**Background**

Builders of pick-and-place machines, small positioners and robot wrists need a compact 100 W AC servo motor with built-in position feedback. It works from an existing 200 V three-phase amplifier, which also supplies 5 V and a 3.6 V backup for the feedback. The buyer makes motion components on its own lines and will build 120,000 a year. It has winding, machining, gear-cutting, grinding, sheet-metal, welding, coating, foundry, moulding and electronics departments, and regular suppliers of forgings, extrusions, sintered parts, springs, magnets, fasteners and bearings.

**Goals**

- 0.32 N m continuous at 3000 rpm and 0.95 N m peak, within 0.8 A and 2.4 A; 6000 rpm maximum.
- Rotor inertia at most 0.10 kg cm²; cogging below 0.01 N m.
- Absolute position, 18 bits a turn, error below 0.05°; turns still counted with main power off.
- 15,000 h bearing life at 3000 rpm with 88 N radially at the shaft tip and 59 N along the shaft.
- Factory cost below 60 euros.

**Constraints**

- Mounting: 40 mm square flange; pilot 30 h7, 2.5 mm high; two 4.5 mm holes diagonally on a 46 mm circle, for M4 socket screws fitted from the motor's side.
- Shaft: 8 h6, 25 mm long, with a flat 1 mm deep and 20.5 mm long.
- Two upward-facing plug connections: power with four contacts and M2 screws on 17.2 x 11.4 mm; feedback with nine positions and M2 screws on 9.2 x 8.6 mm.
- At most 95 mm behind the mounting face and 35 mm above the shaft axis, without plugs. Motors stand side by side at 45 mm pitch. Mass at most 650 g.
- Air to 40 °C, on a 250 x 250 x 6 mm aluminium plate; winding within class 130.
- IP65 except at the shaft passage; vibration to 5 g.

---

## What the shaft and the amplifier demand

Rated power is 0.32 N m x 314 rad/s = 100 W. The 88 N at the tip acts 27.7 mm ahead of the front bearing's centre, and the bearings stand 47.9 mm apart. The front one therefore carries 88 x 75.6/47.9 = 139 N and the rear one 51 N.

The amplifier limits the winding from both sides: 0.8 A must give rated torque, and the voltage at 6000 rpm must stay below 200 V.

## Filling a 40 mm square with iron and copper

| Choice | Taken | Alternative | Why it loses |
|---|---|---|---|
| Housing | Resin moulded round the stator, 1.35 mm skin | Core in an aluminium housing, 2.5 mm wall | Iron behind the slots at the flats falls from 1.9 to 0.7 mm; half a tooth's flux needs 1.7 mm. It is also another casting to machine |
| Active length | 33 mm | 45 mm, more lightly loaded | At about 9 g per mm it adds some 110 g, and inertia passes 0.10 kg cm² |
| Core | Closed ring, wound through its slots | Jointed core, opened for winding | More copper fits, but closing and welding add steps against the cost aim |
| Feedback | Optical disc on the motor shaft | On-axis magnetic sensor | Cheaper, but errors of some tenths of a degree are common |
| Feedback bearings | The motor's own | Complete encoder with bearings and coupling | Two more bearings and a coupling, against the cost aim, and more length |

The cost aim settles the housing. One moulding shot makes the outside, holds the stator and carries the power socket with its screw inserts.

## Torque without much inertia

The rotor is 24 mm across. Rated torque asks for a shear of 0.32/(2 x 14.9 cm³) = 11 kPa at its surface, and peak torque for 32 kPa. Inertia is 0.042 (magnets) + 0.038 (yoke) + 0.007 (the rest) = 0.087 kg cm². At 26 mm the first two grow with the fourth power of diameter, and the total passes 0.11.

Twelve teeth face ten poles across a 0.3 mm gap. Cogging repeats every 360/60 = 6°, so the poles of the three magnet rings step by 2° and their main ripples cancel.

Each tooth has 62 turns of 0.23 mm wire. I estimate 0.33 N m at 0.8 A and 0.99 N m at 2.4 A. The induced line voltage at 6000 rpm is then (0.33/0.8)/√3 x 628 = 150 V. Fewer than 60 turns would miss rated torque; more than 82 would pass 200 V. Four 2.2 Ω coils in series per phase lose 3 x 0.8² x 8.8 = 17 W cold. Current density is 19 A/mm², so the resin must fill the slots and carry the heat out.

At peak torque:

- The yoke is pressed on over 15 mm with 0.02 mm interference. That gives about 154 MPa and, at a friction of 0.12, holds some 42 N m.
- The magnets' silicone bond sees 950/(10 x 2073 mm²) = 0.05 MPa.
- The shaft twists at 11 MPa in its 7.6 mm circlip groove. The radial load bends it there at 88 x 24.2/43.1 = 49 MPa. A notch factor of three makes that about 150 MPa, against some 250 MPa that C45 bears in rotating bending.

## Bearings in aluminium that gets hot

A 608 in front takes the axial load on the shaft's end. Pulling adds the 20 N preload, so the equivalent load is 0.56 x 139 + 1.7 x 79 = 212 N. With a 3.3 kN rating, life is (3300/212)³ = 3770 million turns, or about 21,000 h. An 8 x 19 x 6 bearing rated 2.24 kN would last less than 10,000 h.

Its outer ring sits against a shoulder in the flange. A bevelled retainer wedges it there from the front, taking up end play.

The rear 606 slides under a wave washer. An aluminium bore would open with heat, so it runs in a steel sleeve, honed to 0.015 mm play after pressing in. The sleeve is at least 0.020 mm tight in the bracket. A 70 K rise releases 20 x 11e-6 x 70 = 0.015 mm, which leaves 0.005 mm at the loosest fit. Smoothing of the surfaces and creep of the casting may use that up, so the hot grip has still to be worked out, and the fit made tighter if it fails.

## Clamping and earthing through resin

Two M3 x 55 screws pull the rear bracket to the flange. Steel tubes 44.4 mm long take their force past the resin and carry the earth to the bracket. An earth pin bonds the power socket, through the connection board, to core and flange. The recesses beside the mounting holes clear the M4 heads by 0.36 mm.

## Reading 262,144 positions

The main track has 256 lines, each divided by 1024. Two vernier tracks of 255 and 240 lines identify the line. A ring magnet on the hub and two battery-fed sensors on the encoder board, which are not drawn, count turns; a steel shield keeps stray fields out.

The disc is centred on the running shaft to 0.003 mm before its glue is cured. At 9.2 mm radius that leaves 0.003/9.2 rad = 0.019°, which is measured and stored. The hub slides on the shaft to set the 0.25 mm gap at the mask.

## Materials and processes at 120,000 a year

| Pieces | Material | Process and what it asks |
|---|---|---|
| Front flange, rear bracket | Aluminium A380 | Die-cast with draft; fits turned |
| Body | Glass-filled polyester compound (bakelite in the program) | Moulded round stator and flange; bracket seat bored |
| Laminations | M270-35A | Progressive die; interlocked |
| Insulators, encoder cover | PBT-GF30 V0 | Injection moulded |
| Encoder frame, rotor end rings | PPS-GF40 | Injection moulded |
| Shaft, bearing sleeve | C45 | Turned; fits ground |
| Rotor yoke | 11SMnPb30 | Turned; bore ground |
| Encoder hub | 6061-T6 | Turned |
| Bolt tubes | S235 | Drawn tube, faced, zinc plated |
| Earth pin | Brass C260 | Headed from wire |
| Retainer | Spring steel | Stamped; bevel ground |
| Shield | DC01 | Deep-drawn, zinc plated |
| Connection and encoder boards | FR4 | Etched, routed |
| Cover gasket | NBR | Moulded with a bead |
| Socket gasket, shield pad | Foam | Die-cut |
| Labels | PET | Die-cut |

Bearings, magnets, wire, slot film, terminal pins, sockets, disc, read head, LED, O-ring, springs, limiters, inserts and screws are bought.

## Sockets, lead and sealing

The power socket is moulded into a low pedestal, and the feedback socket is screwed to the cover. A six-core lead joins the latter to the encoder board; its loop lets the cover lift 20 mm while the plug is fitted.

The body O-ring, 1 mm thick, sits in a groove 0.78 mm deep. Steel limiters carry the cover screws' force past cover and gasket.

## From wound core to closed cover

1. Stack the core, fit insulators and slot film, wind, and solder on the connection board.
2. Place stator, flange, tubes and inserts in the mould; mould the body and bore its rear seat.
3. Press the yoke on the shaft, bond the magnets, magnetise, balance and fit the rear bearing.
4. Fit the front bearing and retainer, slide the rotor in from behind and fit the circlip.
5. Fit the bracket, then encoder frame, hub, disc and board; align while the shaft turns.
6. Fit shield, gasket, lead and cover.

For service the cover comes off first: its two ears block the bracket screws. The stator cannot be rewound.

## Check against the brief

- **Torque and current:** to be tested; the estimates exceed the targets by only 3 to 4 %.
- **6000 rpm:** to be tested; 150 V induced, by estimate.
- **Inertia:** met, 0.087 of 0.10 kg cm².
- **Cogging:** to be tested; 0.003 N m estimated.
- **Position:** 18 bits met by count, 256 x 1024; noise, error and battery counting to be tested.
- **Shaft loads and life:** 21,000 h of fatigue life calculated against 15,000 h, met for radial load and push. Pull relies on the wedged retainer; that and the grease's life in the heat are to be tested.
- **Mounting, shaft and plugs:** met, to the given sizes: pilot 30 x 2.5 mm, 4.5 mm holes on 46 mm, shaft 8 x 25 mm with its 20.5 x 1 mm flat, plug screws on 17.2 x 11.4 and 9.2 x 8.6 mm.
- **Room:** met; 82.4 mm long (limit 95), 29.1 mm above the axis (limit 35), 40.2 mm wide over the labels (pitch 45).
- **Mass:** met, about 0.5 kg calculated against 650 g.
- **Winding temperature:** to be tested; 104 °C estimated.
- **IP65 and vibration:** to be tested.
- **Cost:** not costed, so the 60 euros aren't shown. The moulded housing and closed core serve it; bought parts, material and process times must be added up before release.

Weak spots still open: the bearing sleeve's grip when hot has still to be worked out; the encoder may reach 91 °C beside an LED rated to 100 °C, whose current must be set by its maker's derating curve; the bracket screws engage only 3.2 mm of aluminium thread, whose stripping load must be compared with the tightening force, and the screws lengthened if it falls short, by less than the 1.8 mm left before the mounting face; disc centring needs a clean room and time on every motor, which belong in the costing.

design.py (build123d, millimetres) builds the pieces and their assembly, and ends with product, the parts list, where each made piece names the folder of its shop programs. Its other words: bodies: what moves as one, the first standing still; joins: how the copies of a body hold; joints: a tree, each at 0 in the pose drawn; flexible: thin and springy; cables: drawn only; order: each copy with the way it comes from, and how far; show: about six seconds of the product at work; stands: false if it is held, hung or bolted down; mounted: what a wall, door or bench holds; in_place: wound, tied or threaded where it sits; yearly: how many are made in a year; spec: the ratings, loads, sizes and flows of such a product; drives: what moves each axis; tools: tool points with their payload. Part 1 of 2:

FILE: design.py
"""100 W AC servo motor with a 40 mm flange, a resin-moulded stator and an 18-bit optical encoder.

Each piece is built about the motor's axis: z runs to the rear, y is up, and the label side is -x.
Names that end in _Z are distances behind the mounting face.
"""
import functools
import math

from build123d import *


# Mounting face of the 40 mm servo frame: pilot 30 h7, two holes for M4 on a 46 circle
FRAME, CORNER_R, FLANGE_T = 40, 2, 5
HALF = FRAME / 2
PILOT_D, PILOT_H = 30, 2.5
MOUNT_PCD, MOUNT_D, MOUNT_ANGLES = 46, 4.5, (45, 225)
LENGTH = 82.4
CAST_DRAFT, CORE_DRAFT, MOULD_DRAFT, CAST_R, LEAD_IN = 1.5, 3, 0.6, 0.6, 0.3

# Bearings and what holds them
FRONT_BEARING, REAR_BEARING = (8, 22, 7), (6, 17, 6)  # bore, outside, width: 608 and 606
FRONT_RACE_D, REAR_RACE_D, RACE_GAP, RACE_PLAY = 12.5, 9.5, 0.25, 0.02
BEARING_FIT = 0.004  # k5 on the shaft, K7 in the flange
SLEEVE_D, SLEEVE_FIT = 20, 0.05  # ground to u6, in H7: still tight when the aluminium bracket is hot
SLEEVE_PLAY = 0.015  # the rear ring slides in steel, which is honed to this play after it is pressed in
RELIEF_D, RELIEF_L = 18, 1.4  # run-out for the hone; the wave washer snaps in behind its edge
FRONT_BEARING_Z, REAR_BEARING_Z = -0.8, 47.6
SHOULDER_Z = FRONT_BEARING_Z + FRONT_BEARING[2]
SHOULDER_D, FRONT_BOSS_Z = 19, 7.5
CLIP_T, CLIP_GROOVE_W = 0.8, 0.9
RETAINER_D, RETAINER_BORE, RETAINER_OFFSET, RETAINER_GAP = 23.1, 20.3, 0.3, 6.6  # free; it wedges in its groove at RETAINER_SEATED_D
RETAINER_SEATED_D, RETAINER_BEVEL, RETAINER_BEVEL_W, RETAINER_GROOVE_D, RETAINER_PLAY = 22.6, 15, 0.5, 23.3, 0.1
RETAINER_EYE, RETAINER_EYE_D, RETAINER_LUG_D = (5.4, 7.8), 1.4, 4.1
CIRCLIP_D = 7.6  # groove for DIN 471, 8 x 0.8
WAVE_D, WAVE_BORE, WAVE_T, WAVE_GAP, WAVE_SQUEEZE, WAVES, WAVE_SPLIT = 17.8, 13.8, 0.25, 1, 0.45, 3, 10  # the split lets it close, in degrees to each side
TROUGH_R, TROUGH_DEPTH = 18.3, 2  # room in the flange for the end turns
ANCHOR_D, ANCHOR_R, ANCHOR_H = 3, 15.2, 1.5

# Body
BODY_END_Z = 49.4
BODY_L = BODY_END_Z - FLANGE_T
RECESS, RECESS_R, RECESS_LEAN, EDGE_R = 12.4, 3.8, 0.2, 0.5  # clears the head of an ISO 4762 M4 screw
PEDESTAL_Z, PEDESTAL_TOP, PEDESTAL_W = 31.6, 23.3, 27.2
BOLT_AT = 16.7
BOLT_TUBE_D, BOLT_TUBE_BORE = 4.4, 3.2  # steel from flange to bracket: bears the screws' force and carries the earth
BOLTS = [(-BOLT_AT, BOLT_AT), (BOLT_AT, -BOLT_AT)]
SPIGOT_D, SPIGOT_H, SPIGOT_PLAY, SEAT_DEPTH = 25, 2.2, 0.06, 2.6
SEAL_D, SEAL_CORD, SEAL_DEPTH, SEAL_GROOVE_W = 29.5, 1, 0.78, 1.5
SEAL_GROOVE_D = 30  # stretches the O-ring, so that it stays in the bracket

# Power socket: earth, U, V, W, and four M2 inserts for the plug
POWER_X, POWER_Z, POWER_TOP = PEDESTAL_W / 2 - HALF, 40.8, 29.1
POWER_W, POWER_L, POWER_WALL = 13.2, 6.8, 0.8
POWER_PITCH, POWER_PIN_D, POWER_TAIL_Y = 2.9, 0.8, 20.4
POWER_PINS = [POWER_PITCH * (k - 1.5) for k in range(4)]
PLUG_SEAT = (16.4, 9.6, 3.5, 0.5)  # width, length, corner, depth
INSERT_D, INSERT_L, INSERT_PITCH = 3.2, 3.3, (17.2, 11.4)

# Stator: 12 teeth against 10 poles
TEETH, POLES, LAMINATIONS, LAMINATION_T = 12, 10, 94, 0.35
PITCH = 360 / TEETH
TOOTH_ANGLES = [PITCH * (k + 0.5) for k in range(TEETH)]
CORE_Z, CORE_L = 9.05, LAMINATIONS * LAMINATION_T
CORE_END_Z = CORE_Z + CORE_L
SKIN, BORE_D = 1.35, 24.6
CORE_HALF, CORE_BOLT_CUT = HALF - SKIN, 13.2
TOOTH_W, SHOE_R, YOKE_R, SLOT_MOUTH, SLOT_CORNER = 3.4, 13, 16.2, 1.5, 0.2
INTERLOCK_R, INTERLOCK_D, INTERLOCK_H, INTERLOCK_ANGLES = 19, 1.2, 0.2, (60, 150, 240, 330)
PEG_R, PEG_ANGLES, PEG_HOLE_D, PEG_FIT, PEG_SHEETS, LUG_W = 18.8, (135, 315), 1.4, 0.08, 8, 2.6  # in the corners, clear of the flux
LINER_T, NEEDLE_LANE = 0.15, 0.8  # the winder's needle passes between two coils
LINER_LAP, LINER_PLAY, FLAP_GAP = 1.7, 0.1, 0.3  # the film runs on past each end of the core, into the insulators
INSULATOR_H, INSULATOR_FLOOR, INSULATOR_R, CHEEK_W, COIL_BEND = 4.05, 2, 17.8, 6.4, 0.3
STUD_R, STUD_ANGLES, STUD_D, STUD_H, REST = 16.9, (45, 135, 225, 315), 1, CORE_Z - INSULATOR_H - FLANGE_T + TROUGH_DEPTH, (1.4, 2.2)
TURNS, WIRE_D, ENAMELLED_D, COIL_OHMS, COIL_GRAMS = 62, 0.23, 0.25, 2.2, 2  # 0.33 N m at 0.8 A and 0.99 N m at 2.4 A, with hot magnets
PHASE_TEETH = {"U": (5, 6, 11, 0), "V": (7, 8, 1, 2), "W": (3, 4, 9, 10)}  # in series, from the socket to the star point
CLOCKWISE_TEETH = (2, 3, 6, 7, 10, 11)  # the others are wound the other way round
TERMINAL_AT, TERMINAL_D, TERMINAL_L, TERMINAL_FIT, TERMINAL_HOLE_D = (16.9, 1.9), 0.6, 4.5, 0.08, 0.8
BOARD_RISE, WRAP_H, SOLDER_GAP = 0.8, 0.7, 0.04  # the connection board stands clear of the end turns and the wrapped wire ends
RING_BOARD_Z, BOARD_T, TAIL = CORE_END_Z + INSULATOR_H + BOARD_RISE, 1, 0.25
TERMINAL_Z = RING_BOARD_Z + BOARD_T + TAIL - TERMINAL_L
RING_BOARD_D, RING_BOARD_BORE, TAB_W, TAB_TOP = 35.8, 27.4, 13, 22
STUD_NOTCH_W, PIN_HOLE_D = 1.2, 1.1
EARTH_AT, EARTH_D, EARTH_TIP_D, EARTH_DEPTH, EARTH_HOLE_D, EARTH_HOLE_L = (-11.3, 16.4), 1.6, 0.9, 3, 1.55, 3.6
EARTH_WAY_D, EARTH_COLLAR_D, EARTH_SHEETS = 1.7, 1.75, 6  # the pin passes the core freely, and its knurled collar bites into the last sheets

# Rotor. Shaft end of the 40 mm servo frame: 8 h6, 25 long
SHAFT_D, SHAFT_OUT, TIP_CHAMFER = 8, 25, 0.5
FLAT_L, FLAT_DEPTH = 20.5, 1
CENTRE_D = 2
YOKE_SEAT_D, COLLAR_D, REAR_SHOULDER_D, REAR_SHOULDER_L = 10, 11.6, 8.5, 1.4
YOKE_PLAY, YOKE_FIT, YOKE_GRIP = 0.01, 0.02, 15  # the yoke slides on, and is pressed over the last length
MAGNETS, MAGNET_D, MAGNET_BORE, MAGNET_L, MAGNET_Z = 3, 24, 20, 11, 9.2
SKEW_STEP = 360 / math.lcm(TEETH, POLES) / MAGNETS  # each ring's poles lead the last one's, so that their cogging cancels
END_RING_D, END_RING_BORE, END_RING_T, GLUE_GAP = 23.6, 16, 1.2, 0.1
YOKE_Z, YOKE_L = MAGNET_Z - END_RING_T, MAGNETS * MAGNET_L + 2 * END_RING_T
SHAFT_END_Z, HUB_FLAT_L, HUB_FLAT_DEPTH = 66, 5, 0.5

# Rear bracket
BRACKET_T = 7
BRACKET_END_Z = BODY_END_Z + BRACKET_T
SLEEVE_Z = BODY_END_Z - SPIGOT_H
SLEEVE_L = REAR_BEARING_Z + REAR_BEARING[2] + WAVE_GAP - SLEEVE_Z
REAR_HALF, REAR_TOP, REAR_RECESS, REAR_CORNER_R = 19.7, 20.7, 13.7, 1
DRUM_R, SCREW_BOSS_R = 20, 2.9
SCREW_OUT, SCREW_HIGH, SCREW_LOW = 17.1, 10, 10.8
COVER_SCREWS = [(-SCREW_OUT, SCREW_HIGH), (SCREW_LOW, -SCREW_OUT), (-SCREW_OUT, -SCREW_LOW), (SCREW_OUT, SCREW_LOW)]
BRACKET_HOLE_D, TAP_DEPTH, DRILL_DEPTH = 3.4, 5, 5.7
PLATFORM_D, PLATFORM_H, REGISTER_D, PASSAGE_D = 34.4, 3, 16, 6.6
POCKET_R, POCKET_DEPTH, RIB_W = (10.8, 15.2), 3, 5

# Encoder
FRAME_Z, FRAME_D, FRAME_WALL, FRAME_H, FRAME_PILOT_H, FRAME_PLAY = BRACKET_END_Z + PLATFORM_H, 31.4, 1.4, 10.6, 2, 0.15
FRAME_SCREW_R, FRAME_SCREW_ANGLES = 12.1, (40, 140, 270)  # uneven, so that the frame fits one way only
POST_R, POST_D, POST_HOLE_D, POST_HOLE_L, POST_ANGLES = 13.4, 4.3, 1.85, 7, (90, 215, 325)
ALIGN = 0.2  # how far the board can be shifted each way, to bring the mask onto the tracks
DOWEL_R, DOWEL_D, DOWEL_ANGLES = 15, 1, (20, 245)
KEY_SLOT_W, SIGHT_W, SIGHT_H = 3, 7, 3.2  # in the frame's wall: for the set screw's key, and to see and gauge the gap at the mask
TRACK_R, TRACK_STEP, TRACK_W, TRACK_LINES, ETCH = 9.2, 1, 0.7, (30, 32, 31), 0.03
LED_Z, LED_D, LED_RIM_D, LED_RIM_H, LED_H, LED_TUBE_D, LED_TUBE_H = 61, 3, 3.8, 1, 5.2, 5.6, 6
LED_PITCH, LED_WIRE_D, LED_RISER_R = 2.54, 0.5, 12.8
GUIDE_R, GUIDE_W, GUIDE_ROOF, GUIDE_HOLE_D, GUIDE_WAY = 11.3, 5.8, 1.2, 0.7, (1.7, 4.2)  # holds the LED's leads in line with the board's holes
HUB_Z, HUB_D, HUB_FLANGE_D, HUB_FLANGE_T, HUB_PLAY = 60.8, 11, 14, 1, 0.02
HUB_SLIDE, HUB_VENT_D, SET_SCREW_Z = 0.6, 2.7, 63.2  # the hub slides on the shaft to set the gap at the mask
DISC_Z, DISC_D, DISC_BORE, DISC_T = 67.4, 21.5, 10, 0.8
DISC_SHIFT, CENTRING_R, CENTRING_W = 0.1, 7.3, 0.2  # room each way to centre the disc by its etched ring
COUNTER_MAGNET, MAGNET_SPIGOT_H = (10, 7, 1), 0.8  # outside, bore, height
MASK_GAP, MASK_T, MASK_W, DETECTOR_W = 0.25, 0.5, 4, 5
HUB_FLOOR_Z = SHAFT_END_Z + HUB_SLIDE
BOARD_Z, BOARD_D, BOARD_SCREW_HOLE_D = FRAME_Z + FRAME_H, 31.2, 2.6
DETECTOR_T = BOARD_Z - DISC_Z - DISC_T - MASK_GAP - MASK_T
SHIELD_BORE, SHIELD_T, SHIELD_H, SHIELD_R, SHIELD_PLAY = 31.8, 1, 17.2, 3, 0.4
SHIELD_WINDOW, SHIELD_KEY = (9, 4.4), (3, 2)  # for the lead's plug; width and height of the key
HEADER_AT, HEADER, PLUG, PLUG_RISE, WIRE_PITCH = (0, -9.5), (8, 2.9, 4.25), (7, 2.8, 5), 1.3, 1  # JST SH, 6 ways
PLUG_NOSE, PLUG_FIT = (6.6, 1.9), 0.04
WIRE_BEND, LOOP_R, LOOP_RUN = 2, 4.5, 3

# Encoder cover
GASKET_GAP = 0.8
BEAD_W, BEAD_H, BEAD_INSET = 0.6, 0.2, 0.1  # runs inside the screws
COVER_Z = BRACKET_END_Z + GASKET_GAP
COVER_L = LENGTH - COVER_Z
COVER_WALL, COVER_BORE = 2, 34.6
LOFT_HALF, LOFT_TOP, LOFT_R = 5.8, 18.3, 1.5  # room under the socket
LIMITER_D, LIMITER_BORE = 3.5, 2.7  # steel from washer to bracket: takes the screws' force past the cover and its gasket
PAD, PAD_X, PAD_GAP = (7, 14, 5), -7.5, 3.4  # foam that holds the shield down on the bracket
NOTCH, NOTCH_R = 12.8, 2.6
SHUT_OFF_DRAFT = 4  # of the notches' walls before the ears, along which the mould's core shuts on its cavity
EAR_Z, EAR_T, EAR_BLEND = 61.1, 2.9, 0.6
SCREW_SEAT_Z, SCREW_POCKET_R = 79, 3.3

# Encoder socket, nine positions
SOCKET_Z, SOCKET_TOP, SOCKET_W, SOCKET_L = 70.7, 46.3 - HALF, 13, 12.4
SOCKET_EYES, SOCKET_EYE_D, SOCKET_EYE_Y = (-0.1, 2.1), 0.9, 24  # two small windows in its side
SOCKET_PLATE, SOCKET_PLATE_T, SOCKET_NECK, SOCKET_NECK_H, SOCKET_NECK_WALL = 21, 1.2, 10, 1.4, 0.9
SOCKET_RIDGE, SOCKET_RIDGE_R, SOCKET_RIDGE_W, SOCKET_RIDGE_H = 16.8, 5.5, 0.7, 0.5  # round the plug's gasket
SOCKET_SEAT_Y, SOCKET_PLAY, WINDOW_R = 20.2, 0.2, 2  # the plate lies on the cover itself, all round the gasket
SOCKET_GASKET, SOCKET_GASKET_R, SOCKET_GASKET_T, SOCKET_GASKET_GAP = 14.8, 4, 1.5, 1
SOCKET_SCREW_AT, SOCKET_INSERT, SOCKET_INSERT_FIT, SOCKET_INSERT_HOLE_L = 8.2, (3, 2, 3), 0.08, 3.4  # outside, thread, length
SOCKET_SCREWS = [(sx * SOCKET_SCREW_AT, sy * SOCKET_SCREW_AT) for sx in (-1, 1) for sy in (-1, 1)]
PLUG_NUTS, PLUG_NUT_D, PLUG_NUT_L = [(sx * 4.6, sy * 4.3) for sx in (-1, 1) for sy in (-1, 1)], 2.8, 4  # for the plug's M2 screws
SOCKET_PINS = [(1.3 * (k - 4) / 2, 1.1 if k % 2 else -1.1) for k in range(9)]
WIRED_PINS = (1, 2, 3, 5, 6, 7)

# Screws: thread, pitch, length, head diameter, head height, captive washers (diameter, thickness)
BRACKET_SCREW = (3, 0.5, 55, 5.6, 2.4, [(6, 0.4)])
COVER_SCREW = (2.5, 0.45, 28, 4.5, 1.7, [(5, 0.5), (4.8, 0.6)])
FRAME_SCREW = (2, 0.4, 5, 4, 1.6, [])
SOCKET_SCREW = (2, 0.4, 4, 3.5, 0.6, [])
BOARD_SCREW = (2.2, 0.99, 6.5, 4.2, 1.8, [])
SET_SCREW = (2.5, 0.45, 3)

# Labels
LABEL_T, LABEL_R = 0.1, 0.6
WARNING_SIDE, WARNING_Z, WARNING_Y = 15.4, 15.6, -0.4
RATING_LABEL, RATING_Z, RATING_Y = (32, 20), 26, -3

UP = (Align.CENTER, Align.CENTER, Align.MIN)
DOWN = (Align.CENTER, Align.CENTER, Align.MAX)
OVER = Rot(0, 0, 90) * Rot(180, 0, 0)  # turns an insulator over about the core's diagonal


def turned(x, y, angle):
    a = math.radians(angle)
    return x * math.cos(a) - y * math.sin(a), x * math.sin(a) + y * math.cos(a)


def circle_of(radius, angles):
    return [turned(radius, 0, a) for a in angles]


def slope(angle):
    return math.tan(math.radians(angle))


def twice(corners):
    """These corners, and the same half a turn on."""
    return [*corners, *((-x, -y, r) for x, y, r in corners)]


def outline(corners):
    """A face through corners (x, y, radius)."""
    with BuildSketch() as sketch:
        with BuildLine():
            Polyline(*(c[:2] for c in corners), close=True)
        make_face()
        for x, y, radius in corners:
            if radius:
                fillet(sketch.vertices().sort_by_distance((x, y, 0))[0], radius)
    face = sketch.face()
    return face if face.normal_at().Z > 0 else -face


def section(points):
    """A half section (radius, z), to revolve about the axis."""
    return Plane.XZ * outline([(r, z, 0) for r, z in points])


def drafted(sketch, height, angle, z=0):
    """The sketch drawn up or down from z, its walls leaning in by angle."""
    way, solids = (0, 0, math.copysign(1, height)), []
    for face in (Pos(0, 0, z) * sketch).faces():
        prism = Solid.extrude(face, (0, 0, height))
        walls = prism.faces().filter_by(Plane.XY, reverse=True)
        solids.append(prism.draft(walls, Plane((0, 0, z), z_dir=way), angle) if angle else prism)
    return Compound(solids)


def top_plane(x, y, z):
    """A plane that faces up; its y points to the shaft's tip."""
    return Plane(origin=(x, y, z), x_dir=(1, 0, 0), z_dir=(0, 1, 0))


def ring(outside, bore, height, edge=0):
    with BuildPart() as part:
        with BuildSketch():
            Circle(outside / 2)
            Circle(bore / 2, mode=Mode.SUBTRACT)
        extrude(amount=height)
        if edge:
            chamfer(part.edges().filter_by(GeomType.CIRCLE), edge)
    return part.part


def tap_drill(screw):
    return round(screw[0] - screw[1], 2)


def tapped_hole(screw, thread, drilled):
    """The room of a blind tapped hole, from z = 0 down."""
    major, minor = screw[0] / 2, tap_drill(screw) / 2
    with BuildPart() as hole:
        revolve(section([(0, 0), (major, 0), (major, -thread), (minor, -thread), (minor, -drilled), (0, -drilled - minor * slope(20))]), Axis.Z)
    return hole.part


# ---------------------------------------------------------------- housing

@functools.cache
def trough():
    """The room for the end turns, from z = 0 down, with four pockets that the resin keys into"""
    inner, lean = BORE_D / 2, TROUGH_DEPTH * slope(3 * CORE_DRAFT)
    with BuildPart() as room:
        revolve(Plane.XZ * outline([(inner, 0, 0), (inner + lean, -TROUGH_DEPTH, CAST_R), (TROUGH_R - lean, -TROUGH_DEPTH, CAST_R), (TROUGH_R, 0, 0)]), Axis.Z)
        with BuildSketch(Plane.XY.offset(-TROUGH_DEPTH)):
            with PolarLocations(ANCHOR_R, 4):
                Circle(ANCHOR_D / 2)
        extrude(amount=-ANCHOR_H, taper=3 * CORE_DRAFT)
    return room.part


@functools.cache
def flange_blank(stock=0):
    """The flange's plate and boss as they are cast, with stock on the mounting face."""
    grow = stock * slope(CAST_DRAFT)
    with BuildPart() as blank:
        with BuildSketch(Plane.XY.offset(-stock)):
            RectangleRounded(FRAME + 2 * grow, FRAME + 2 * grow, CORNER_R + grow)
        extrude(amount=FLANGE_T + stock, taper=CAST_DRAFT)
        with BuildSketch(Plane.XY.offset(FLANGE_T)):
            Circle(BORE_D / 2)
        extrude(amount=FRONT_BOSS_Z - FLANGE_T, taper=CORE_DRAFT)
        with Locations((0, 0, FLANGE_T)):
            add(trough(), mode=Mode.SUBTRACT)
    return blank.part


def retainer_groove():
    """Radius and z of the groove, from the front. Its front wall is a cone, on which the retainer wedges the bearing against its shoulder."""
    seat, bottom, wall = (FRONT_BEARING[1] - BEARING_FIT) / 2, RETAINER_GROOVE_D / 2, FRONT_BEARING_Z + RETAINER_PLAY
    cone = [(r, FRONT_BEARING_Z - CLIP_T + (r - RETAINER_SEATED_D / 2 + RETAINER_BEVEL_W) * slope(RETAINER_BEVEL)) for r in (seat, bottom)]
    return [*cone, (bottom, wall), (seat, wall)]


@functools.cache
def make_front_flange():
    seat = (FRONT_BEARING[1] - BEARING_FIT) / 2
    with BuildPart() as flange:
        add(flange_blank())
        Cylinder(PILOT_D / 2, PILOT_H, align=DOWN)
        chamfer(flange.edges().group_by(Axis.Z)[0], LEAD_IN)
        revolve(section([(0, -PILOT_H), (seat + LEAD_IN, -PILOT_H), (seat, LEAD_IN - PILOT_H), *retainer_groove(), (seat, SHOULDER_Z),
                         (SHOULDER_D / 2, SHOULDER_Z), (SHOULDER_D / 2, FRONT_BOSS_Z), (0, FRONT_BOSS_Z)]), Axis.Z, mode=Mode.SUBTRACT)
        with Locations(Plane.XY.offset(FLANGE_T)):
            with Locations(*circle_of(MOUNT_PCD / 2, MOUNT_ANGLES)):
                Hole(MOUNT_D / 2)
            with Locations(*BOLTS):
                Hole(BRACKET_SCREW[0] / 2)
            with Locations(EARTH_AT):
                Hole(EARTH_HOLE_D / 2, EARTH_HOLE_L)
    return flange.part


def body_corners(inset=0):
    """One full corner and one recessed corner of the body's section."""
    half, recess = HALF - inset, RECESS - inset
    return [(half, -half, CORNER_R), (half, recess, EDGE_R), (recess, recess, RECESS_R + inset), (recess - RECESS_LEAN, half, EDGE_R)]


def core_corners():
    cut = [(CORE_BOLT_CUT, -CORE_HALF, EDGE_R), (CORE_BOLT_CUT, -CORE_BOLT_CUT, BOLT_AT - CORE_BOLT_CUT), (CORE_HALF, -CORE_BOLT_CUT, EDGE_R)]
    return twice(cut + body_corners(SKIN)[1:])


POWER_BASE = top_plane(POWER_X, CORE_HALF, POWER_Z)
PEDESTAL_FACE = top_plane(POWER_X, PEDESTAL_TOP, POWER_Z)
INSERT_SPOTS = [(sx * INSERT_PITCH[0] / 2, sy * INSERT_PITCH[1] / 2) for sx in (-1, 1) for sy in (-1, 1)]
TERMINALS = [turned(TERMINAL_AT[0], side * TERMINAL_AT[1], a) for a in TOOTH_ANGLES for side in (-1, 1)]
INTERLOCKS = circle_of(INTERLOCK_R, INTERLOCK_ANGLES)
TAIL_SPOTS = [(POWER_X + x, POWER_TAIL_Y) for x in POWER_PINS]


def between_cheeks():
    """The gap between two outer cheeks of an insulator, about +x, through which the resin reaches the coils and closes over the liner's end."""
    side = [(*turned(x, -CHEEK_W / 2, PITCH / 2), 0) for x in (COIL_OUT, HALF)]
    return outline([(COIL_OUT / math.cos(math.radians(PITCH / 2)), 0, 0), *((x, -y, r) for x, y, r in side), *side[::-1]])


def insulator_lugs():
    with BuildSketch() as lugs:
        with PolarLocations(PEG_R - LUG_W / 2, len(PEG_ANGLES), PEG_ANGLES[0]):
            SlotCenterToCenter(LUG_W, LUG_W)
    return lugs.sketch


@functools.cache
def insulator_studs():
    """From z = 0 at the cheeks: rests for the connection board, and studs that locate it, or stand on the flange."""
    with BuildPart() as studs:
        with PolarLocations(STUD_R, len(STUD_ANGLES), STUD_ANGLES[0]):
            Box(*REST, BOARD_RISE, align=UP)
            Cylinder(STUD_D / 2, STUD_H, align=UP)
    return studs.part


@functools.cache
def wound_stator():
    """All that the resin closes round, on its mandrel."""
    gap, lugs, front = between_cheeks(), insulator_lugs(), CORE_Z - INSULATOR_H
    with BuildPart() as stator:
        with Locations((0, 0, front)):
            Cylinder(INSULATOR_R, RING_BOARD_Z - front, align=UP)
        with BuildSketch(Plane.XY.offset(CORE_Z - LINER_LAP), Plane.XY.offset(RING_BOARD_Z)):
            with PolarLocations(0, TEETH):
                add(gap)
        extrude(amount=LINER_LAP - INSULATOR_H - BOARD_RISE, mode=Mode.SUBTRACT)
        extrude(Pos(0, 0, CORE_Z - INSULATOR_FLOOR) * lugs, CORE_L + 2 * INSULATOR_FLOOR)
        extrude(Pos(0, 0, CORE_Z) * outline(core_corners()), CORE_L)
        with Locations(*((x, y, CORE_END_Z) for x, y in INTERLOCKS)):
            Cylinder(INTERLOCK_D / 2, INTERLOCK_H, align=UP)
        extrude(Pos(0, 0, RING_BOARD_Z) * ring_board_outline(), BOARD_T)
        with Locations(Pos(0, 0, front) * OVER, Pos(0, 0, CORE_END_Z + INSULATOR_H)):
            add(insulator_studs())
        with Locations((*EARTH_AT, FLANGE_T)):
            Cylinder(EARTH_D / 2, RING_BOARD_Z - FLANGE_T, align=UP)
        with BuildSketch(Plane.XY.offset(POWER_Z)):
            with Locations(*TERMINALS):
                Circle(TERMINAL_D / 2)
            with Locations(*TAIL_SPOTS):
                Circle(POWER_PIN_D / 2)
            with Locations(EARTH_AT):
                Circle(EARTH_TIP_D / 2)
        extrude(amount=RING_BOARD_Z + BOARD_T + TAIL - POWER_Z)
        with BuildSketch(POWER_BASE):
            RectangleRounded(POWER_W, POWER_L, 1)
        extrude(amount=POWER_TOP - CORE_HALF)
        with Locations((POWER_X + POWER_W / 2, CORE_HALF, POWER_Z)):  # the crack between socket and insulator
            Box(POWER_W / 3, 2 * SKIN, POWER_L, align=(Align.MAX, Align.MAX, Align.CENTER))
        with Locations(PEDESTAL_FACE):
            with Locations(*INSERT_SPOTS):
                Cylinder(INSERT_D / 2, INSERT_L, align=DOWN)
    return stator.part


@functools.cache
def body_skin():
    """The body's outside, from z = 0 at the flange."""
    with BuildPart() as skin:
        extrude(outline(twice(body_corners())), BODY_L)
        foot, side = HALF - 2 * CORNER_R, PEDESTAL_W - HALF
        front = PEDESTAL_Z - FLANGE_T
        with BuildPart() as pedestal:
            extrude(Pos(0, 0, BODY_L) * outline([(side + RECESS_LEAN, foot, 0), (side, PEDESTAL_TOP, EDGE_R), (-HALF, PEDESTAL_TOP, EDGE_R), (-HALF, foot, 0)]), front - 1 - BODY_L)
            split(bisect_by=Plane(origin=(0, PEDESTAL_TOP, front), z_dir=(0, -slope(CORE_DRAFT), 1)))
        with BuildSketch(top_plane(POWER_X, PEDESTAL_TOP, POWER_Z - FLANGE_T)):  # seat of the plug's gasket
            RectangleRounded(*PLUG_SEAT[:3])
        extrude(amount=-PLUG_SEAT[3], taper=CORE_DRAFT, mode=Mode.SUBTRACT)
    return skin.part


def bolt_tube_rooms():
    with BuildPart() as rooms:
        with Locations(*BOLTS):
            Cylinder(BOLT_TUBE_D / 2, BODY_L, align=UP)
    return rooms.part


@functools.cache
def make_body():
    tubes = bolt_tube_rooms()
    with BuildPart() as body:
        add(body_skin())
        add(trough())
        with Locations((0, 0, -FLANGE_T)):
            add(wound_stator(), mode=Mode.SUBTRACT)
        add(tubes, mode=Mode.SUBTRACT)
        with Locations((0, 0, BODY_L)):  # the bracket's seat
            Cylinder(SPIGOT_D / 2, SEAT_DEPTH, align=DOWN, mode=Mode.SUBTRACT)
    return body.part


def make_bolt_tube():
    return ring(BOLT_TUBE_D, BOLT_TUBE_BORE, BODY_L)


def rear_corners():
    """The section in which bracket, gasket and cover meet."""
    h, r = REAR_HALF, REAR_CORNER_R
    return [(h, -h, r), (h, REAR_RECESS, 0.9), (RECESS, REAR_RECESS, RECESS_R), (RECESS, REAR_TOP, r),
            (-h, REAR_TOP, r), (-h, -REAR_RECESS, 0.9), (-RECESS, -REAR_RECESS, RECESS_R), (-RECESS, -h, r)]


def rear_prism(height, draft):
    """That section with its drum and two screw bosses, drawn up or down from z = 0."""
    with BuildSketch() as drum:
        Circle(DRUM_R)
    with BuildSketch() as bosses:
        with Locations(*COVER_SCREWS[:2]):
            Circle(SCREW_BOSS_R)
    with BuildPart() as prism:
        for sketch in (outline(rear_corners()), drum.sketch, bosses.sketch):
            add(drafted(sketch, height, draft))
    return prism.part


@functools.cache
def bracket_blank(stock=0):
    """The plate of the rear bracket as it is cast, from z = 0 at the body, with stock on both faces."""
    def recess(z):
        share, far = z / BRACKET_T, HALF + 5
        side, edge = RECESS - 0.3 + 0.25 * share, RECESS + (REAR_RECESS - RECESS - 0.05) * share
        return (Pos(0, 0, z) * outline([(side, edge, RECESS_R), (far, edge, 0), (far, far, 0), (side, far, 0)])).outer_wire()

    ramp = Solid.make_loft([recess(-stock), recess(BRACKET_T + stock)], ruled=True)
    with BuildPart() as blank:
        with Locations((0, 0, BRACKET_T)):
            add(rear_prism(-BRACKET_T - stock, CAST_DRAFT))
            if stock:
                add(rear_prism(stock, -CAST_DRAFT))
        with PolarLocations(0, 2):  # the recesses narrow toward the cover's screws
            add(ramp, mode=Mode.SUBTRACT)
        split(bisect_by=Plane(origin=(0, HALF, 0), z_dir=(0, -BRACKET_T, REAR_TOP - HALF - 0.05)))
    return blank.part


def bracket_pockets():
    with BuildSketch() as pockets:
        Circle(POCKET_R[1])
        Circle(POCKET_R[0], mode=Mode.SUBTRACT)
        for angle in FRAME_SCREW_ANGLES:
            with Locations(Rot(0, 0, angle) * Pos(FRAME_SCREW_R, 0)):
                Rectangle(2 * RIB_W, RIB_W, mode=Mode.SUBTRACT)
        fillet(pockets.vertices(), 1.5)
    return pockets.sketch


def pocket_cores():
    """The three pockets under the encoder frame, from z = 0 down."""
    with BuildPart() as cores:
        add(drafted(bracket_pockets(), -POCKET_DEPTH, CORE_DRAFT))
        fillet(cores.edges().group_by(Axis.Z)[0], CAST_R)
    return cores.part


@functools.cache
def make_rear_bracket():
    top, spigot, seat = BRACKET_T + PLATFORM_H, (SPIGOT_D - SPIGOT_PLAY) / 2, SLEEVE_D / 2
    floor = SLEEVE_L - SPIGOT_H
    pockets = pocket_cores()
    with BuildPart() as bracket:
        add(bracket_blank())
        Cylinder(spigot, SPIGOT_H, align=DOWN)
        with Locations((0, 0, BRACKET_T)):
            Cylinder(PLATFORM_D / 2, PLATFORM_H, align=UP)
        ends = bracket.edges().group_by(Axis.Z)
        chamfer(ends[0] + ends[-1], LEAD_IN)
        with Locations((0, 0, top)):
            add(pockets, mode=Mode.SUBTRACT)
        add(ring(SEAL_GROOVE_D + 2 * SEAL_GROOVE_W, SEAL_GROOVE_D, SEAL_DEPTH), mode=Mode.SUBTRACT)
        revolve(section([(0, -SPIGOT_H), (seat + LEAD_IN, -SPIGOT_H), (seat, LEAD_IN - SPIGOT_H), (seat, floor), (PASSAGE_D / 2, floor),
                         (PASSAGE_D / 2, BRACKET_T), (REGISTER_D / 2, BRACKET_T), (REGISTER_D / 2, top - LEAD_IN), (REGISTER_D / 2 + LEAD_IN, top),
                         (0, top)]), Axis.Z, mode=Mode.SUBTRACT)
        with Locations(Plane.XY.offset(BRACKET_T)):
            with Locations(*BOLTS):
                Hole(BRACKET_HOLE_D / 2)
            with Locations(*COVER_SCREWS):
                add(tapped_hole(COVER_SCREW, TAP_DEPTH, DRILL_DEPTH), mode=Mode.SUBTRACT)
        with Locations(Plane.XY.offset(top)):
            with Locations(*circle_of(FRAME_SCREW_R, FRAME_SCREW_ANGLES)):
                add(tapped_hole(FRAME_SCREW, TAP_DEPTH, DRILL_DEPTH), mode=Mode.SUBTRACT)
    return bracket.part


def make_bearing_sleeve():
    with BuildPart() as sleeve:
        add(ring(SLEEVE_D + SLEEVE_FIT, REAR_BEARING[1] + SLEEVE_PLAY, SLEEVE_L, LEAD_IN))
        with Locations((0, 0, SLEEVE_L)):
            Cylinder(RELIEF_D / 2, RELIEF_L, align=DOWN, mode=Mode.SUBTRACT)
    return sleeve.part


def notches():
    """The cover's two corners that are cut away round the bracket screws, each beside a screw boss."""
    def corners(screw):
        side, far, boss = HALF + 0.3, HALF + 5, screw + SCREW_BOSS_R - 0.1
        return [(-NOTCH, far, 0), (-far, far, 0), (-far, screw - 1, 0), (-side, screw - 1, 0), (-side, boss, SCREW_BOSS_R + 0.3), (-NOTCH, boss, NOTCH_R)]

    return [outline(corners(SCREW_HIGH)), outline([(y, x, r) for x, y, r in corners(SCREW_LOW)])]


def screw_pockets(grow=0):
    """The steps in the cover's back in which the screw heads lie."""
    r, far, faces = SCREW_POCKET_R + grow, HALF + 5, []
    for x, y in COVER_SCREWS:
        sx, sy = math.copysign(1, x), math.copysign(1, y)
        near_x, near_y = x - sx * r, y - sy * r
        faces.append(outline([(near_x, near_y, r - 0.1), (sx * far, near_y, 0), (sx * far, sy * far, 0), (near_x, sy * far, 0)]))
    return faces


def cover_inside(grow=0):
    with BuildSketch() as inside:
        Circle(COVER_BORE / 2 + grow)
        RectangleRounded(2 * (LOFT_HALF + grow), LOFT_TOP + grow, LOFT_R + grow, align=(Align.CENTER, Align.MIN))
    return inside.sketch


@functools.cache
def cover_rooms():
    """What the core forms: the inside, and the notches before the ears."""
    ceiling, seat = COVER_L - COVER_WALL, SCREW_SEAT_Z - COVER_Z
    with BuildPart() as rooms:
        add(drafted(cover_inside(), ceiling, MOULD_DRAFT))
        for face in screw_pockets(COVER_WALL - 0.2):
            add(drafted(face, seat - COVER_WALL - ceiling, 2 * MOULD_DRAFT, ceiling), mode=Mode.SUBTRACT)
        with BuildSketch(Plane.XY.offset(ceiling)):
            with Locations((PAD_X, 0)):
                RectangleRounded(PAD[0] + 0.6, PAD[1] + 0.6, 1)
        extrude(amount=FRAME_Z + SHIELD_H + PAD_GAP - COVER_Z - ceiling, taper=2 * MOULD_DRAFT, mode=Mode.SUBTRACT)
        for face in notches():
            add(drafted(face, EAR_Z - COVER_Z, SHUT_OFF_DRAFT))
    return rooms.part


SOCKET_SEAT = top_plane(0, SOCKET_SEAT_Y, SOCKET_Z)


def rounded_square(width, radius, grow=0):
    return outline(twice([((width + grow) / 2, sy * (width + grow) / 2, radius + grow / 2) for sy in (-1, 1)]))


@functools.cache
def cover_window():
    """What the slide forms: the seat of the socket's plate, the step for its gasket, the window for its neck, and four blind holes."""
    seat = top_plane(0, SOCKET_SEAT_Y, SOCKET_Z - COVER_Z)
    plate, step = rounded_square(SOCKET_PLATE, CORNER_R, 2 * SOCKET_PLAY), rounded_square(SOCKET_GASKET, SOCKET_GASKET_R, SOCKET_PLAY)
    neck = rounded_square(SOCKET_NECK, WINDOW_R, SOCKET_PLAY)
    with BuildPart() as window:
        extrude(seat * plate, COVER_WALL, taper=-CORE_DRAFT)
        extrude(seat * step, -SOCKET_GASKET_GAP)
        extrude(seat * neck, -SOCKET_GASKET_GAP - COVER_WALL)
        with Locations(seat):
            with Locations(*SOCKET_SCREWS):
                Cylinder((SOCKET_INSERT[0] - SOCKET_INSERT_FIT) / 2, SOCKET_INSERT_HOLE_L, align=DOWN)
    return window.part


def behind_ears():
    """The two notches from the ears to the cover's back, blended at the ears' roots."""
    with BuildPart() as room:
        for face in notches():
            add(drafted(face, COVER_L, -MOULD_DRAFT, EAR_Z + EAR_T - COVER_Z))
        fillet(room.edges().group_by(Axis.Z)[0], EAR_BLEND)
    return room.part


@functools.cache
def cover_shell():
    """The cover without the room that its limiters take."""
    seat, notched = SCREW_SEAT_Z - COVER_Z, behind_ears()
    with BuildPart() as cover:
        add(rear_prism(COVER_L, MOULD_DRAFT))
        add(notched, mode=Mode.SUBTRACT)
        for face in screw_pockets():
            add(drafted(face, COVER_L - seat, -CORE_DRAFT, seat), mode=Mode.SUBTRACT)
        fillet(cover.faces().sort_by(Axis.Z)[-1].edges(), EDGE_R)
        add(cover_rooms(), mode=Mode.SUBTRACT)
        add(cover_window(), mode=Mode.SUBTRACT)
    return cover.part


@functools.cache
def make_encoder_cover():
    with BuildPart() as cover:
        add(cover_shell())
        with Locations(*COVER_SCREWS):
            Cylinder(LIMITER_D / 2, SCREW_SEAT_Z - COVER_Z, align=UP, mode=Mode.SUBTRACT)
    return cover.part


def make_cover_limiter():
    return ring(LIMITER_D, LIMITER_BORE, SCREW_SEAT_Z - BRACKET_END_Z)


@functools.cache
def make_cover_gasket():
    inside, bead = cover_inside(), cover_inside(BEAD_INSET + BEAD_W) - cover_inside(BEAD_INSET)
    with BuildPart() as gasket:
        add(rear_prism(GASKET_GAP, 0))
        extrude(notches(), GASKET_GAP, mode=Mode.SUBTRACT)
        extrude(inside, GASKET_GAP, mode=Mode.SUBTRACT)
        extrude(Pos(0, 0, GASKET_GAP) * bead, BEAD_H)
        with Locations(*COVER_SCREWS):
            Hole(LIMITER_D / 2)
    return gasket.part


def make_socket_gasket():
    with BuildPart() as gasket:
        with BuildSketch():
            RectangleRounded(SOCKET_GASKET, SOCKET_GASKET, SOCKET_GASKET_R)
            RectangleRounded(SOCKET_NECK + SOCKET_PLAY, SOCKET_NECK + SOCKET_PLAY, WINDOW_R, mode=Mode.SUBTRACT)
        extrude(amount=SOCKET_GASKET_T)
    return gasket.part


def make_body_seal():
    # Drawn at its free size, which is less than its groove's
    with BuildPart() as seal:
        Torus((SEAL_D + SEAL_CORD) / 2, SEAL_CORD / 2)
    return seal.part


def warning_corners():
    return [(x, y, LABEL_R) for x, y in circle_of(WARNING_SIDE / math.sqrt(3), (90, 210, 330))]


def rating_corners():
    return twice([(RATING_LABEL[0] / 2, sy * RATING_LABEL[1] / 2, 2 * LABEL_R) for sy in (-1, 1)])


def make_warning_label():
    with BuildPart() as label:
        extrude(outline(warning_corners()), LABEL_T)
    return label.part


def make_rating_label():
    with BuildPart() as label:
        extrude(outline(rating_corners()), LABEL_T)
    return label.part


# ---------------------------------------------------------------- stator

def slot_corners(ledge=0, corner=SLOT_CORNER):
    """A slot about +x, from inside the bore; ledge makes it shallower at shoe and yoke."""
    half, mouth, shoe, yoke = PITCH / 2, SLOT_MOUTH / 2, SHOE_R + ledge, YOKE_R - ledge
    lip = (shoe - mouth * math.sin(math.radians(half))) / math.cos(math.radians(half))
    side = [(BORE_D / 2 - 1, mouth, 0), (lip, mouth, corner), *((*turned(r, -TOOTH_W / 2, half), corner) for r in (shoe, yoke))]
    return [*((x, -y, r) for x, y, r in side), (yoke / math.cos(math.radians(half)), 0, 0), *side[::-1]]


@functools.cache
def make_lamination():
    slot = outline(slot_corners())
    with BuildPart() as lamination:
        with BuildSketch():
            add(outline(core_corners()))
            Circle(BORE_D / 2, mode=Mode.SUBTRACT)
            with PolarLocations(0, TEETH):
                add(slot, mode=Mode.SUBTRACT)
            with Locations(*circle_of(PEG_R, PEG_ANGLES)):
                Circle(PEG_HOLE_D / 2, mode=Mode.SUBTRACT)
            with Locations(EARTH_AT):
                Circle(EARTH_WAY_D / 2, mode=Mode.SUBTRACT)
        extrude(amount=LAMINATION_T)
        with Locations(*INTERLOCKS):  # half-sheared pegs lock each sheet into the next
            Cylinder(INTERLOCK_D / 2, LAMINATION_T + INTERLOCK_H, align=UP)
            Cylinder(INTERLOCK_D / 2, INTERLOCK_H, align=UP, mode=Mode.SUBTRACT)
    return lamination.part


COIL_IN, COIL_OUT, BOBBIN_W = SHOE_R + LINER_T, YOKE_R - LINER_T, TOOTH_W + 2 * LINER_T


def slot_half_width(x):
    """How far a winding may reach from the middle of its tooth."""
    return x * slope(PITCH / 2) - NEEDLE_LANE / 2


@functools.cache
def make_insulator():
    # One ring for each end of the core, whose face is z = 0. Its slots continue the core's, and the liners lap into them up to a ledge
    slot, past_ledge, gap = outline(slot_corners(corner=0)), outline(slot_corners(LINER_T, 0)), between_cheeks()
    lugs, studs = insulator_lugs(), insulator_studs()
    with BuildPart() as winding_room:
        with BuildSketch(Plane.YZ.offset(COIL_IN)):
            Rectangle(CHEEK_W, INSULATOR_H, align=(Align.CENTER, Align.MIN))
            RectangleRounded(TOOTH_W, 2 * INSULATOR_FLOOR, EDGE_R, mode=Mode.SUBTRACT)
        extrude(amount=COIL_OUT - COIL_IN)
    with BuildPart() as insulator:
        Cylinder(INSULATOR_R, INSULATOR_H, align=UP)
        extrude(lugs, INSULATOR_FLOOR)
        with BuildSketch():
            Circle(BORE_D / 2)
            with PolarLocations(0, TEETH):
                add(past_ledge)
        extrude(amount=INSULATOR_H, mode=Mode.SUBTRACT)
        with BuildSketch():
            with PolarLocations(0, TEETH):
                add(slot)
        extrude(amount=LINER_LAP + LINER_PLAY, mode=Mode.SUBTRACT)
        with PolarLocations(0, TEETH, TOOTH_ANGLES[0]):
            add(winding_room.part, mode=Mode.SUBTRACT)
        with BuildSketch(Plane.XY.offset(LINER_LAP)):
            with PolarLocations(0, TEETH):
                add(gap)
        extrude(amount=INSULATOR_H, mode=Mode.SUBTRACT)
        with Locations(*circle_of(PEG_R, PEG_ANGLES)):  # pressed into the core
            Cylinder((PEG_HOLE_D + PEG_FIT) / 2, PEG_SHEETS * LAMINATION_T, align=DOWN)
        chamfer(insulator.edges().group_by(Axis.Z)[0], 0.2)
        with Locations((0, 0, INSULATOR_H)):
            add(studs)
            with Locations(*TERMINALS):
                Hole((TERMINAL_D - TERMINAL_FIT) / 2, CORE_END_Z + INSULATOR_H - TERMINAL_Z)
    return insulator.part


def make_terminal_pin():
    with BuildPart() as pin:
        Cylinder(TERMINAL_D / 2, TERMINAL_L, align=UP)
        chamfer(pin.edges().filter_by(GeomType.CIRCLE), TERMINAL_D / 3)
    return pin.part


@functools.cache
def make_slot_liner():
    # One film lines the slot about +x from shoe to shoe. Its two flaps stand in the mouth while the teeth are wound, and are then
    # folded back between the coils; they are drawn folded throughout
    cos, flank, end, inside = math.cos(math.radians(PITCH / 2)), TOOTH_W / 2, COIL_OUT - FLAP_GAP, 0.1
    outside = inside + LINER_T
    half = [(YOKE_R, flank, outside), (SHOE_R, flank, outside), (SHOE_R, slot_half_width(SHOE_R) + LINER_T / cos, outside),
            (end, slot_half_width(end) + LINER_T / cos, 0), (end, slot_half_width(end), 0), (COIL_IN, slot_half_width(COIL_IN), inside),
            (COIL_IN, BOBBIN_W / 2, inside), (COIL_OUT, BOBBIN_W / 2, inside)]
    side = [(*turned(x, -y, PITCH / 2), r) for x, y, r in half]
    film = outline([(YOKE_R / cos, 0, 0), *side, (COIL_OUT / cos, 0, 0), *((x, -y, r) for x, y, r in side[::-1])])
    with BuildPart() as liner:
        extrude(film, CORE_L / 2 + LINER_LAP, both=True)
    return liner.part


@functools.cache
def make_coil():
    # The turns are drawn as one body about the middle of the tooth, and each end's three turns round its pin as a ring
    length, top = CORE_L + 2 * INSULATOR_FLOOR, CORE_L / 2 + INSULATOR_H
    wrap_bore, level = TERMINAL_D + SOLDER_GAP, top + ENAMELLED_D
    wrap = ring(wrap_bore + 2 * ENAMELLED_D, wrap_bore, WRAP_H)
    with BuildPart() as coil:
        for x in (COIL_IN, COIL_OUT):
            build = slot_half_width(x) - BOBBIN_W / 2
            with BuildSketch(Plane.YZ.offset(x)):
                RectangleRounded(BOBBIN_W + 2 * build, length + 2 * build, COIL_BEND + build)
        loft(ruled=True)
        with BuildSketch(Plane.YZ.offset(COIL_IN)):
            RectangleRounded(BOBBIN_W, length, COIL_BEND)
        extrude(amount=COIL_OUT - COIL_IN, mode=Mode.SUBTRACT)
        for y in (-TERMINAL_AT[1], TERMINAL_AT[1]):  # start and finish
            with BuildLine() as path:
                FilletPolyline((COIL_OUT - 1, y, top - 0.8), (COIL_OUT - 0.3, y, level), (TERMINAL_AT[0] - (wrap_bore + ENAMELLED_D) / 2, y, level), radius=2 * WIRE_D)
            with BuildSketch(Plane(origin=path.line @ 0, z_dir=path.line % 0)):
                Circle(WIRE_D / 2)
            sweep()
            with Locations((TERMINAL_AT[0], y, top)):
                add(wrap)
    return coil.part


def ring_board_outline():
    """A ring, with a tab that reaches the power socket and notches for the insulator's studs."""
    with BuildSketch() as board:
        Circle(RING_BOARD_D / 2)
        with Locations((POWER_X, 0)):
            RectangleRounded(TAB_W, TAB_TOP, 1, align=(Align.CENTER, Align.MIN))
        Circle(RING_BOARD_BORE / 2, mode=Mode.SUBTRACT)
        with PolarLocations(STUD_R + STUD_NOTCH_W / 2, len(STUD_ANGLES), STUD_ANGLES[0]):
            SlotCenterToCenter(STUD_NOTCH_W, STUD_NOTCH_W, mode=Mode.SUBTRACT)
    return board.sketch


def make_connection_board():
    with BuildPart() as board:
        extrude(ring_board_outline(), BOARD_T)
        with Locations(*TERMINALS):
            Hole(TERMINAL_HOLE_D / 2)
        with Locations(*TAIL_SPOTS, EARTH_AT):
            Hole(PIN_HOLE_D / 2)
    return board.part


EARTH_SHOULDER = RING_BOARD_Z - FLANGE_T + EARTH_DEPTH
EARTH_COLLAR = [z - FLANGE_T + EARTH_DEPTH for z in (CORE_END_Z - EARTH_SHEETS * LAMINATION_T, CORE_END_Z)]


def earth_pin_profile():
    r, collar, tip, end = EARTH_D / 2, EARTH_COLLAR_D / 2, EARTH_TIP_D / 2, EARTH_SHOULDER + BOARD_T + TAIL
    low, high = EARTH_COLLAR
    return [(0, 0), (r - 0.2, 0), (r, 0.4), (r, low - 0.1), (collar, low + 0.1), (collar, high - 0.1), (r, high), (r, EARTH_SHOULDER - 0.2),
            (tip, EARTH_SHOULDER), (tip, end), (0, end)]


def make_earth_pin():
    # Bonds the socket's earth contact to the core and the flange
    with BuildPart() as pin:
        revolve(section(earth_pin_profile()), Axis.Z)
    return pin.part


@functools.cache
def make_power_contact():
    rise, reach = POWER_TAIL_Y - CORE_HALF, RING_BOARD_Z + BOARD_T + TAIL - POWER_Z
    with BuildPart() as contact:
        with BuildLine() as path:
            FilletPolyline((0, 0, POWER_TOP - CORE_HALF - 1), (0, 0, rise), (0, -reach, rise), radius=POWER_PIN_D)
        with BuildSketch(Plane(origin=path.line @ 0, z_dir=path.line % 0)):
            Circle(POWER_PIN_D / 2)
        sweep()
    return contact.part


def make_power_socket():
    height = POWER_TOP - CORE_HALF
    with BuildPart() as socket:
        with BuildSketch():
            RectangleRounded(POWER_W, POWER_L, 1)
        extrude(amount=height)
        fillet(socket.edges().group_by(Axis.Z)[-1], 0.4)
        with BuildSketch(Plane.XY.offset(height)):
            RectangleRounded(POWER_W - 2 * POWER_WALL, POWER_L - 2 * POWER_WALL, 0.4)
            with Locations((POWER_PINS[0] + POWER_PITCH / 2, POWER_L / 2 - POWER_WALL)):  # key
                Rectangle(1, 2, mode=Mode.SUBTRACT)
        extrude(amount=PEDESTAL_TOP - POWER_TOP, mode=Mode.SUBTRACT)
        with Locations(*((x, 0) for x in POWER_PINS)):
            add(make_power_contact(), mode=Mode.SUBTRACT)
    return socket.part

def make_plug_insert():
    with BuildPart() as insert:
        Cylinder(INSERT_D / 2, INSERT_L, align=DOWN)
        Hole(1, INSERT_L - 0.4)
    return insert.part


# ---------------------------------------------------------------- rotor

# Diameter, from, to: output end (h6), front bearing, the yoke's guide and its seat, rear bearing and hub
GROUND = [(SHAFT_D, -SHAFT_OUT, FRONT_BEARING_Z - CLIP_GROOVE_W / 2), (SHAFT_D + BEARING_FIT, FRONT_BEARING_Z - CLIP_GROOVE_W / 2, SHOULDER_Z),
          (YOKE_SEAT_D - YOKE_PLAY, SHOULDER_Z, YOKE_Z + YOKE_L - YOKE_GRIP), (YOKE_SEAT_D + YOKE_FIT, YOKE_Z + YOKE_L - YOKE_GRIP, YOKE_Z + YOKE_L),
          (REAR_BEARING[0] + BEARING_FIT, REAR_BEARING_Z, SHAFT_END_Z)]


def shaft_profile(stock=0):
    """Radius and z from the tip to the rear end; stock lies on the ground diameters."""
    end, front, guide, seat, rear = ([(d / 2 + stock, z0), (d / 2 + stock, z1)] for d, z0, z1 in GROUND)
    step_z = REAR_BEARING_Z - REAR_SHOULDER_L
    return [(SHAFT_D / 2 - TIP_CHAMFER, -SHAFT_OUT), (end[0][0], TIP_CHAMFER + stock - SHAFT_OUT), end[1], *front,
            (YOKE_SEAT_D / 2 - LEAD_IN, SHOULDER_Z), (guide[0][0], SHOULDER_Z + 3 * (LEAD_IN + stock)), guide[1], *seat, (COLLAR_D / 2, seat[1][1]),
            (COLLAR_D / 2, step_z), (REAR_SHOULDER_D / 2, step_z), (REAR_SHOULDER_D / 2, REAR_BEARING_Z), rear[0],
            (rear[0][0], SHAFT_END_Z - LEAD_IN - stock), (REAR_BEARING[0] / 2 - LEAD_IN, SHAFT_END_Z)]


@functools.cache
def make_shaft():
    centre = CENTRE_D / 2
    with BuildPart() as shaft:
        revolve(section([(0, centre - SHAFT_OUT), (centre, -SHAFT_OUT), *shaft_profile(), (centre, SHAFT_END_Z), (0, SHAFT_END_Z - centre)]), Axis.Z)
        with Locations((0, 0, FRONT_BEARING_Z - CLIP_GROOVE_W)):
            add(ring(2 * SHAFT_D, CIRCLIP_D, CLIP_GROOVE_W), mode=Mode.SUBTRACT)
        with Locations((SHAFT_D / 2 - FLAT_DEPTH, 0, -SHAFT_OUT)):
            Box(SHAFT_D, SHAFT_D, FLAT_L, align=(Align.MIN, Align.CENTER, Align.MIN), mode=Mode.SUBTRACT)
        with Locations((REAR_BEARING[0] / 2 - HUB_FLAT_DEPTH, 0, SHAFT_END_Z)):
            Box(SHAFT_D, SHAFT_D, HUB_FLAT_L, align=(Align.MIN, Align.CENTER, Align.MAX), mode=Mode.SUBTRACT)
    return shaft.part


def yoke_profile():
    """The outside, from one end to the other."""
    hub, drum = (END_RING_BORE - GLUE_GAP) / 2, (MAGNET_BORE - GLUE_GAP) / 2
    end = [(hub - LEAD_IN, 0), (hub, LEAD_IN), (hub, END_RING_T), (drum - LEAD_IN, END_RING_T), (drum, END_RING_T + LEAD_IN)]
    return [*end, *((r, YOKE_L - z) for r, z in end[::-1])]


def make_rotor_yoke():
    bore = YOKE_SEAT_D / 2
    with BuildPart() as yoke:
        revolve(section([(bore, 0.5), (bore + 0.5, 0), *yoke_profile(), (bore + 0.5, YOKE_L), (bore, YOKE_L - 0.5)]), Axis.Z)
    return yoke.part


def make_magnet_ring():
    return ring(MAGNET_D, MAGNET_BORE, MAGNET_L, 0.2)


def make_end_ring():
    return ring(END_RING_D, END_RING_BORE, END_RING_T)


def inner_ring(bearing, race):
    bore, outside, width = bearing
    with BuildPart() as part:
        add(ring(race, bore, width, LEAD_IN))
        with Locations((0, 0, width / 2)):
            Torus((bore + outside) / 4, (outside - bore) / 7 + RACE_PLAY, mode=Mode.SUBTRACT)
    return part.part


def outer_ring(bearing, race):
    """The outer ring with its seals and its row of balls as one"""
    bore, outside, width = bearing
    with BuildPart() as part:
        add(ring(outside, race + 2 * RACE_GAP, width, LEAD_IN))
        with Locations((0, 0, width / 2)):
            Torus((bore + outside) / 4, (outside - bore) / 7)
    return part.part


def make_front_bearing_inner():
    return inner_ring(FRONT_BEARING, FRONT_RACE_D)


def make_front_bearing_outer():
    return outer_ring(FRONT_BEARING, FRONT_RACE_D)


def make_rear_bearing_inner():
    return inner_ring(REAR_BEARING, REAR_RACE_D)


def make_rear_bearing_outer():
    return outer_ring(REAR_BEARING, REAR_RACE_D)


def retainer_outline():
    eyes = [(-RETAINER_EYE[0], RETAINER_EYE[1]), RETAINER_EYE]
    with BuildSketch() as retainer:
        Circle(RETAINER_D / 2)
        with Locations((0, RETAINER_OFFSET)):
            Circle(RETAINER_BORE / 2, mode=Mode.SUBTRACT)
        with Locations(*eyes):
            Circle(RETAINER_LUG_D / 2)
        Rectangle(RETAINER_GAP, RETAINER_D, align=(Align.CENTER, Align.MIN), mode=Mode.SUBTRACT)
    return retainer.sketch, eyes


def retainer_bevel():
    """Radius and z of the bevel on the retainer's front face."""
    return [(RETAINER_D / 2 - RETAINER_BEVEL_W, 0), (RETAINER_D / 2, RETAINER_BEVEL_W * slope(RETAINER_BEVEL))]


def make_bearing_retainer():
    # Drawn at its free size: it springs out along the groove's cone until the bearing has no end play left
    sketch, eyes = retainer_outline()
    start, (rim, drop) = retainer_bevel()
    with BuildPart() as retainer:
        extrude(sketch, CLIP_T)
        with Locations(*eyes):
            Hole(RETAINER_EYE_D / 2)
        revolve(section([start, (rim + RETAINER_BEVEL_W, 0), (rim + RETAINER_BEVEL_W, 2 * drop)]), Axis.Z, mode=Mode.SUBTRACT)
    return retainer.part


def make_circlip():
    with BuildPart() as clip:
        with BuildSketch():
            with Locations((0, -0.3)):
                Circle(CIRCLIP_D / 2 + 1.2)
            with GridLocations(3.2, 0, 2, 1):
                with Locations((0, 5)):
                    Circle(1.3)
                    Circle(0.6, mode=Mode.SUBTRACT)
            Circle(CIRCLIP_D / 2, mode=Mode.SUBTRACT)
            Rectangle(1, SHAFT_D, align=(Align.CENTER, Align.MIN), mode=Mode.SUBTRACT)
        extrude(amount=CLIP_T)
    return clip.part


def make_wave_washer():
    # Drawn at its free height, which is more than its gap
    swing = (WAVE_GAP + WAVE_SQUEEZE - WAVE_T) / 2

    def wave(d):
        return Edge.make_spline([(*turned(d / 2, 0, a), swing * (1 + math.cos(math.radians(WAVES * a)))) for a in range(WAVE_SPLIT, 360, WAVE_SPLIT)])

    with BuildPart() as washer:
        add(Solid.extrude(Face.make_surface_from_curves(wave(WAVE_BORE), wave(WAVE_D)), (0, 0, WAVE_T)))
    return washer.part


# ---------------------------------------------------------------- encoder

LAMP_HOLES = [(-LED_RISER_R, s * LED_PITCH / 2) for s in (-1, 1)]
LAMP_HOLE_D = 0.8
GUIDE_H = FRAME_H - SIGHT_H


@functools.cache
def lamp_rooms():
    """The LED's seat in the frame, and the way for its leads, which ends in two funnels."""
    with BuildPart() as rooms:
        with Locations((-TRACK_R, 0, -FRAME_PILOT_H)):
            Cylinder((LED_D + GLUE_GAP) / 2, FRAME_PILOT_H + LED_TUBE_H, align=UP)
            Cylinder(LED_RIM_D / 2 + GLUE_GAP, FRAME_PILOT_H + LED_Z + LED_RIM_H - FRAME_Z, align=UP)
        with Locations((-TRACK_R, 0, 0)):
            Box(LED_RISER_R - TRACK_R, LED_PITCH + 1, FRAME_WALL, align=(Align.MAX, Align.CENTER, Align.MIN))
        with BuildSketch():
            with Locations((-LED_RISER_R, 0)):
                Rectangle(*GUIDE_WAY)
        extrude(amount=GUIDE_H - GUIDE_ROOF, taper=MOULD_DRAFT)
        with Locations(*((x, y, GUIDE_H) for x, y in LAMP_HOLES)):
            Cone(GUIDE_HOLE_D, GUIDE_HOLE_D / 2, GUIDE_ROOF, align=DOWN)
    return rooms.part
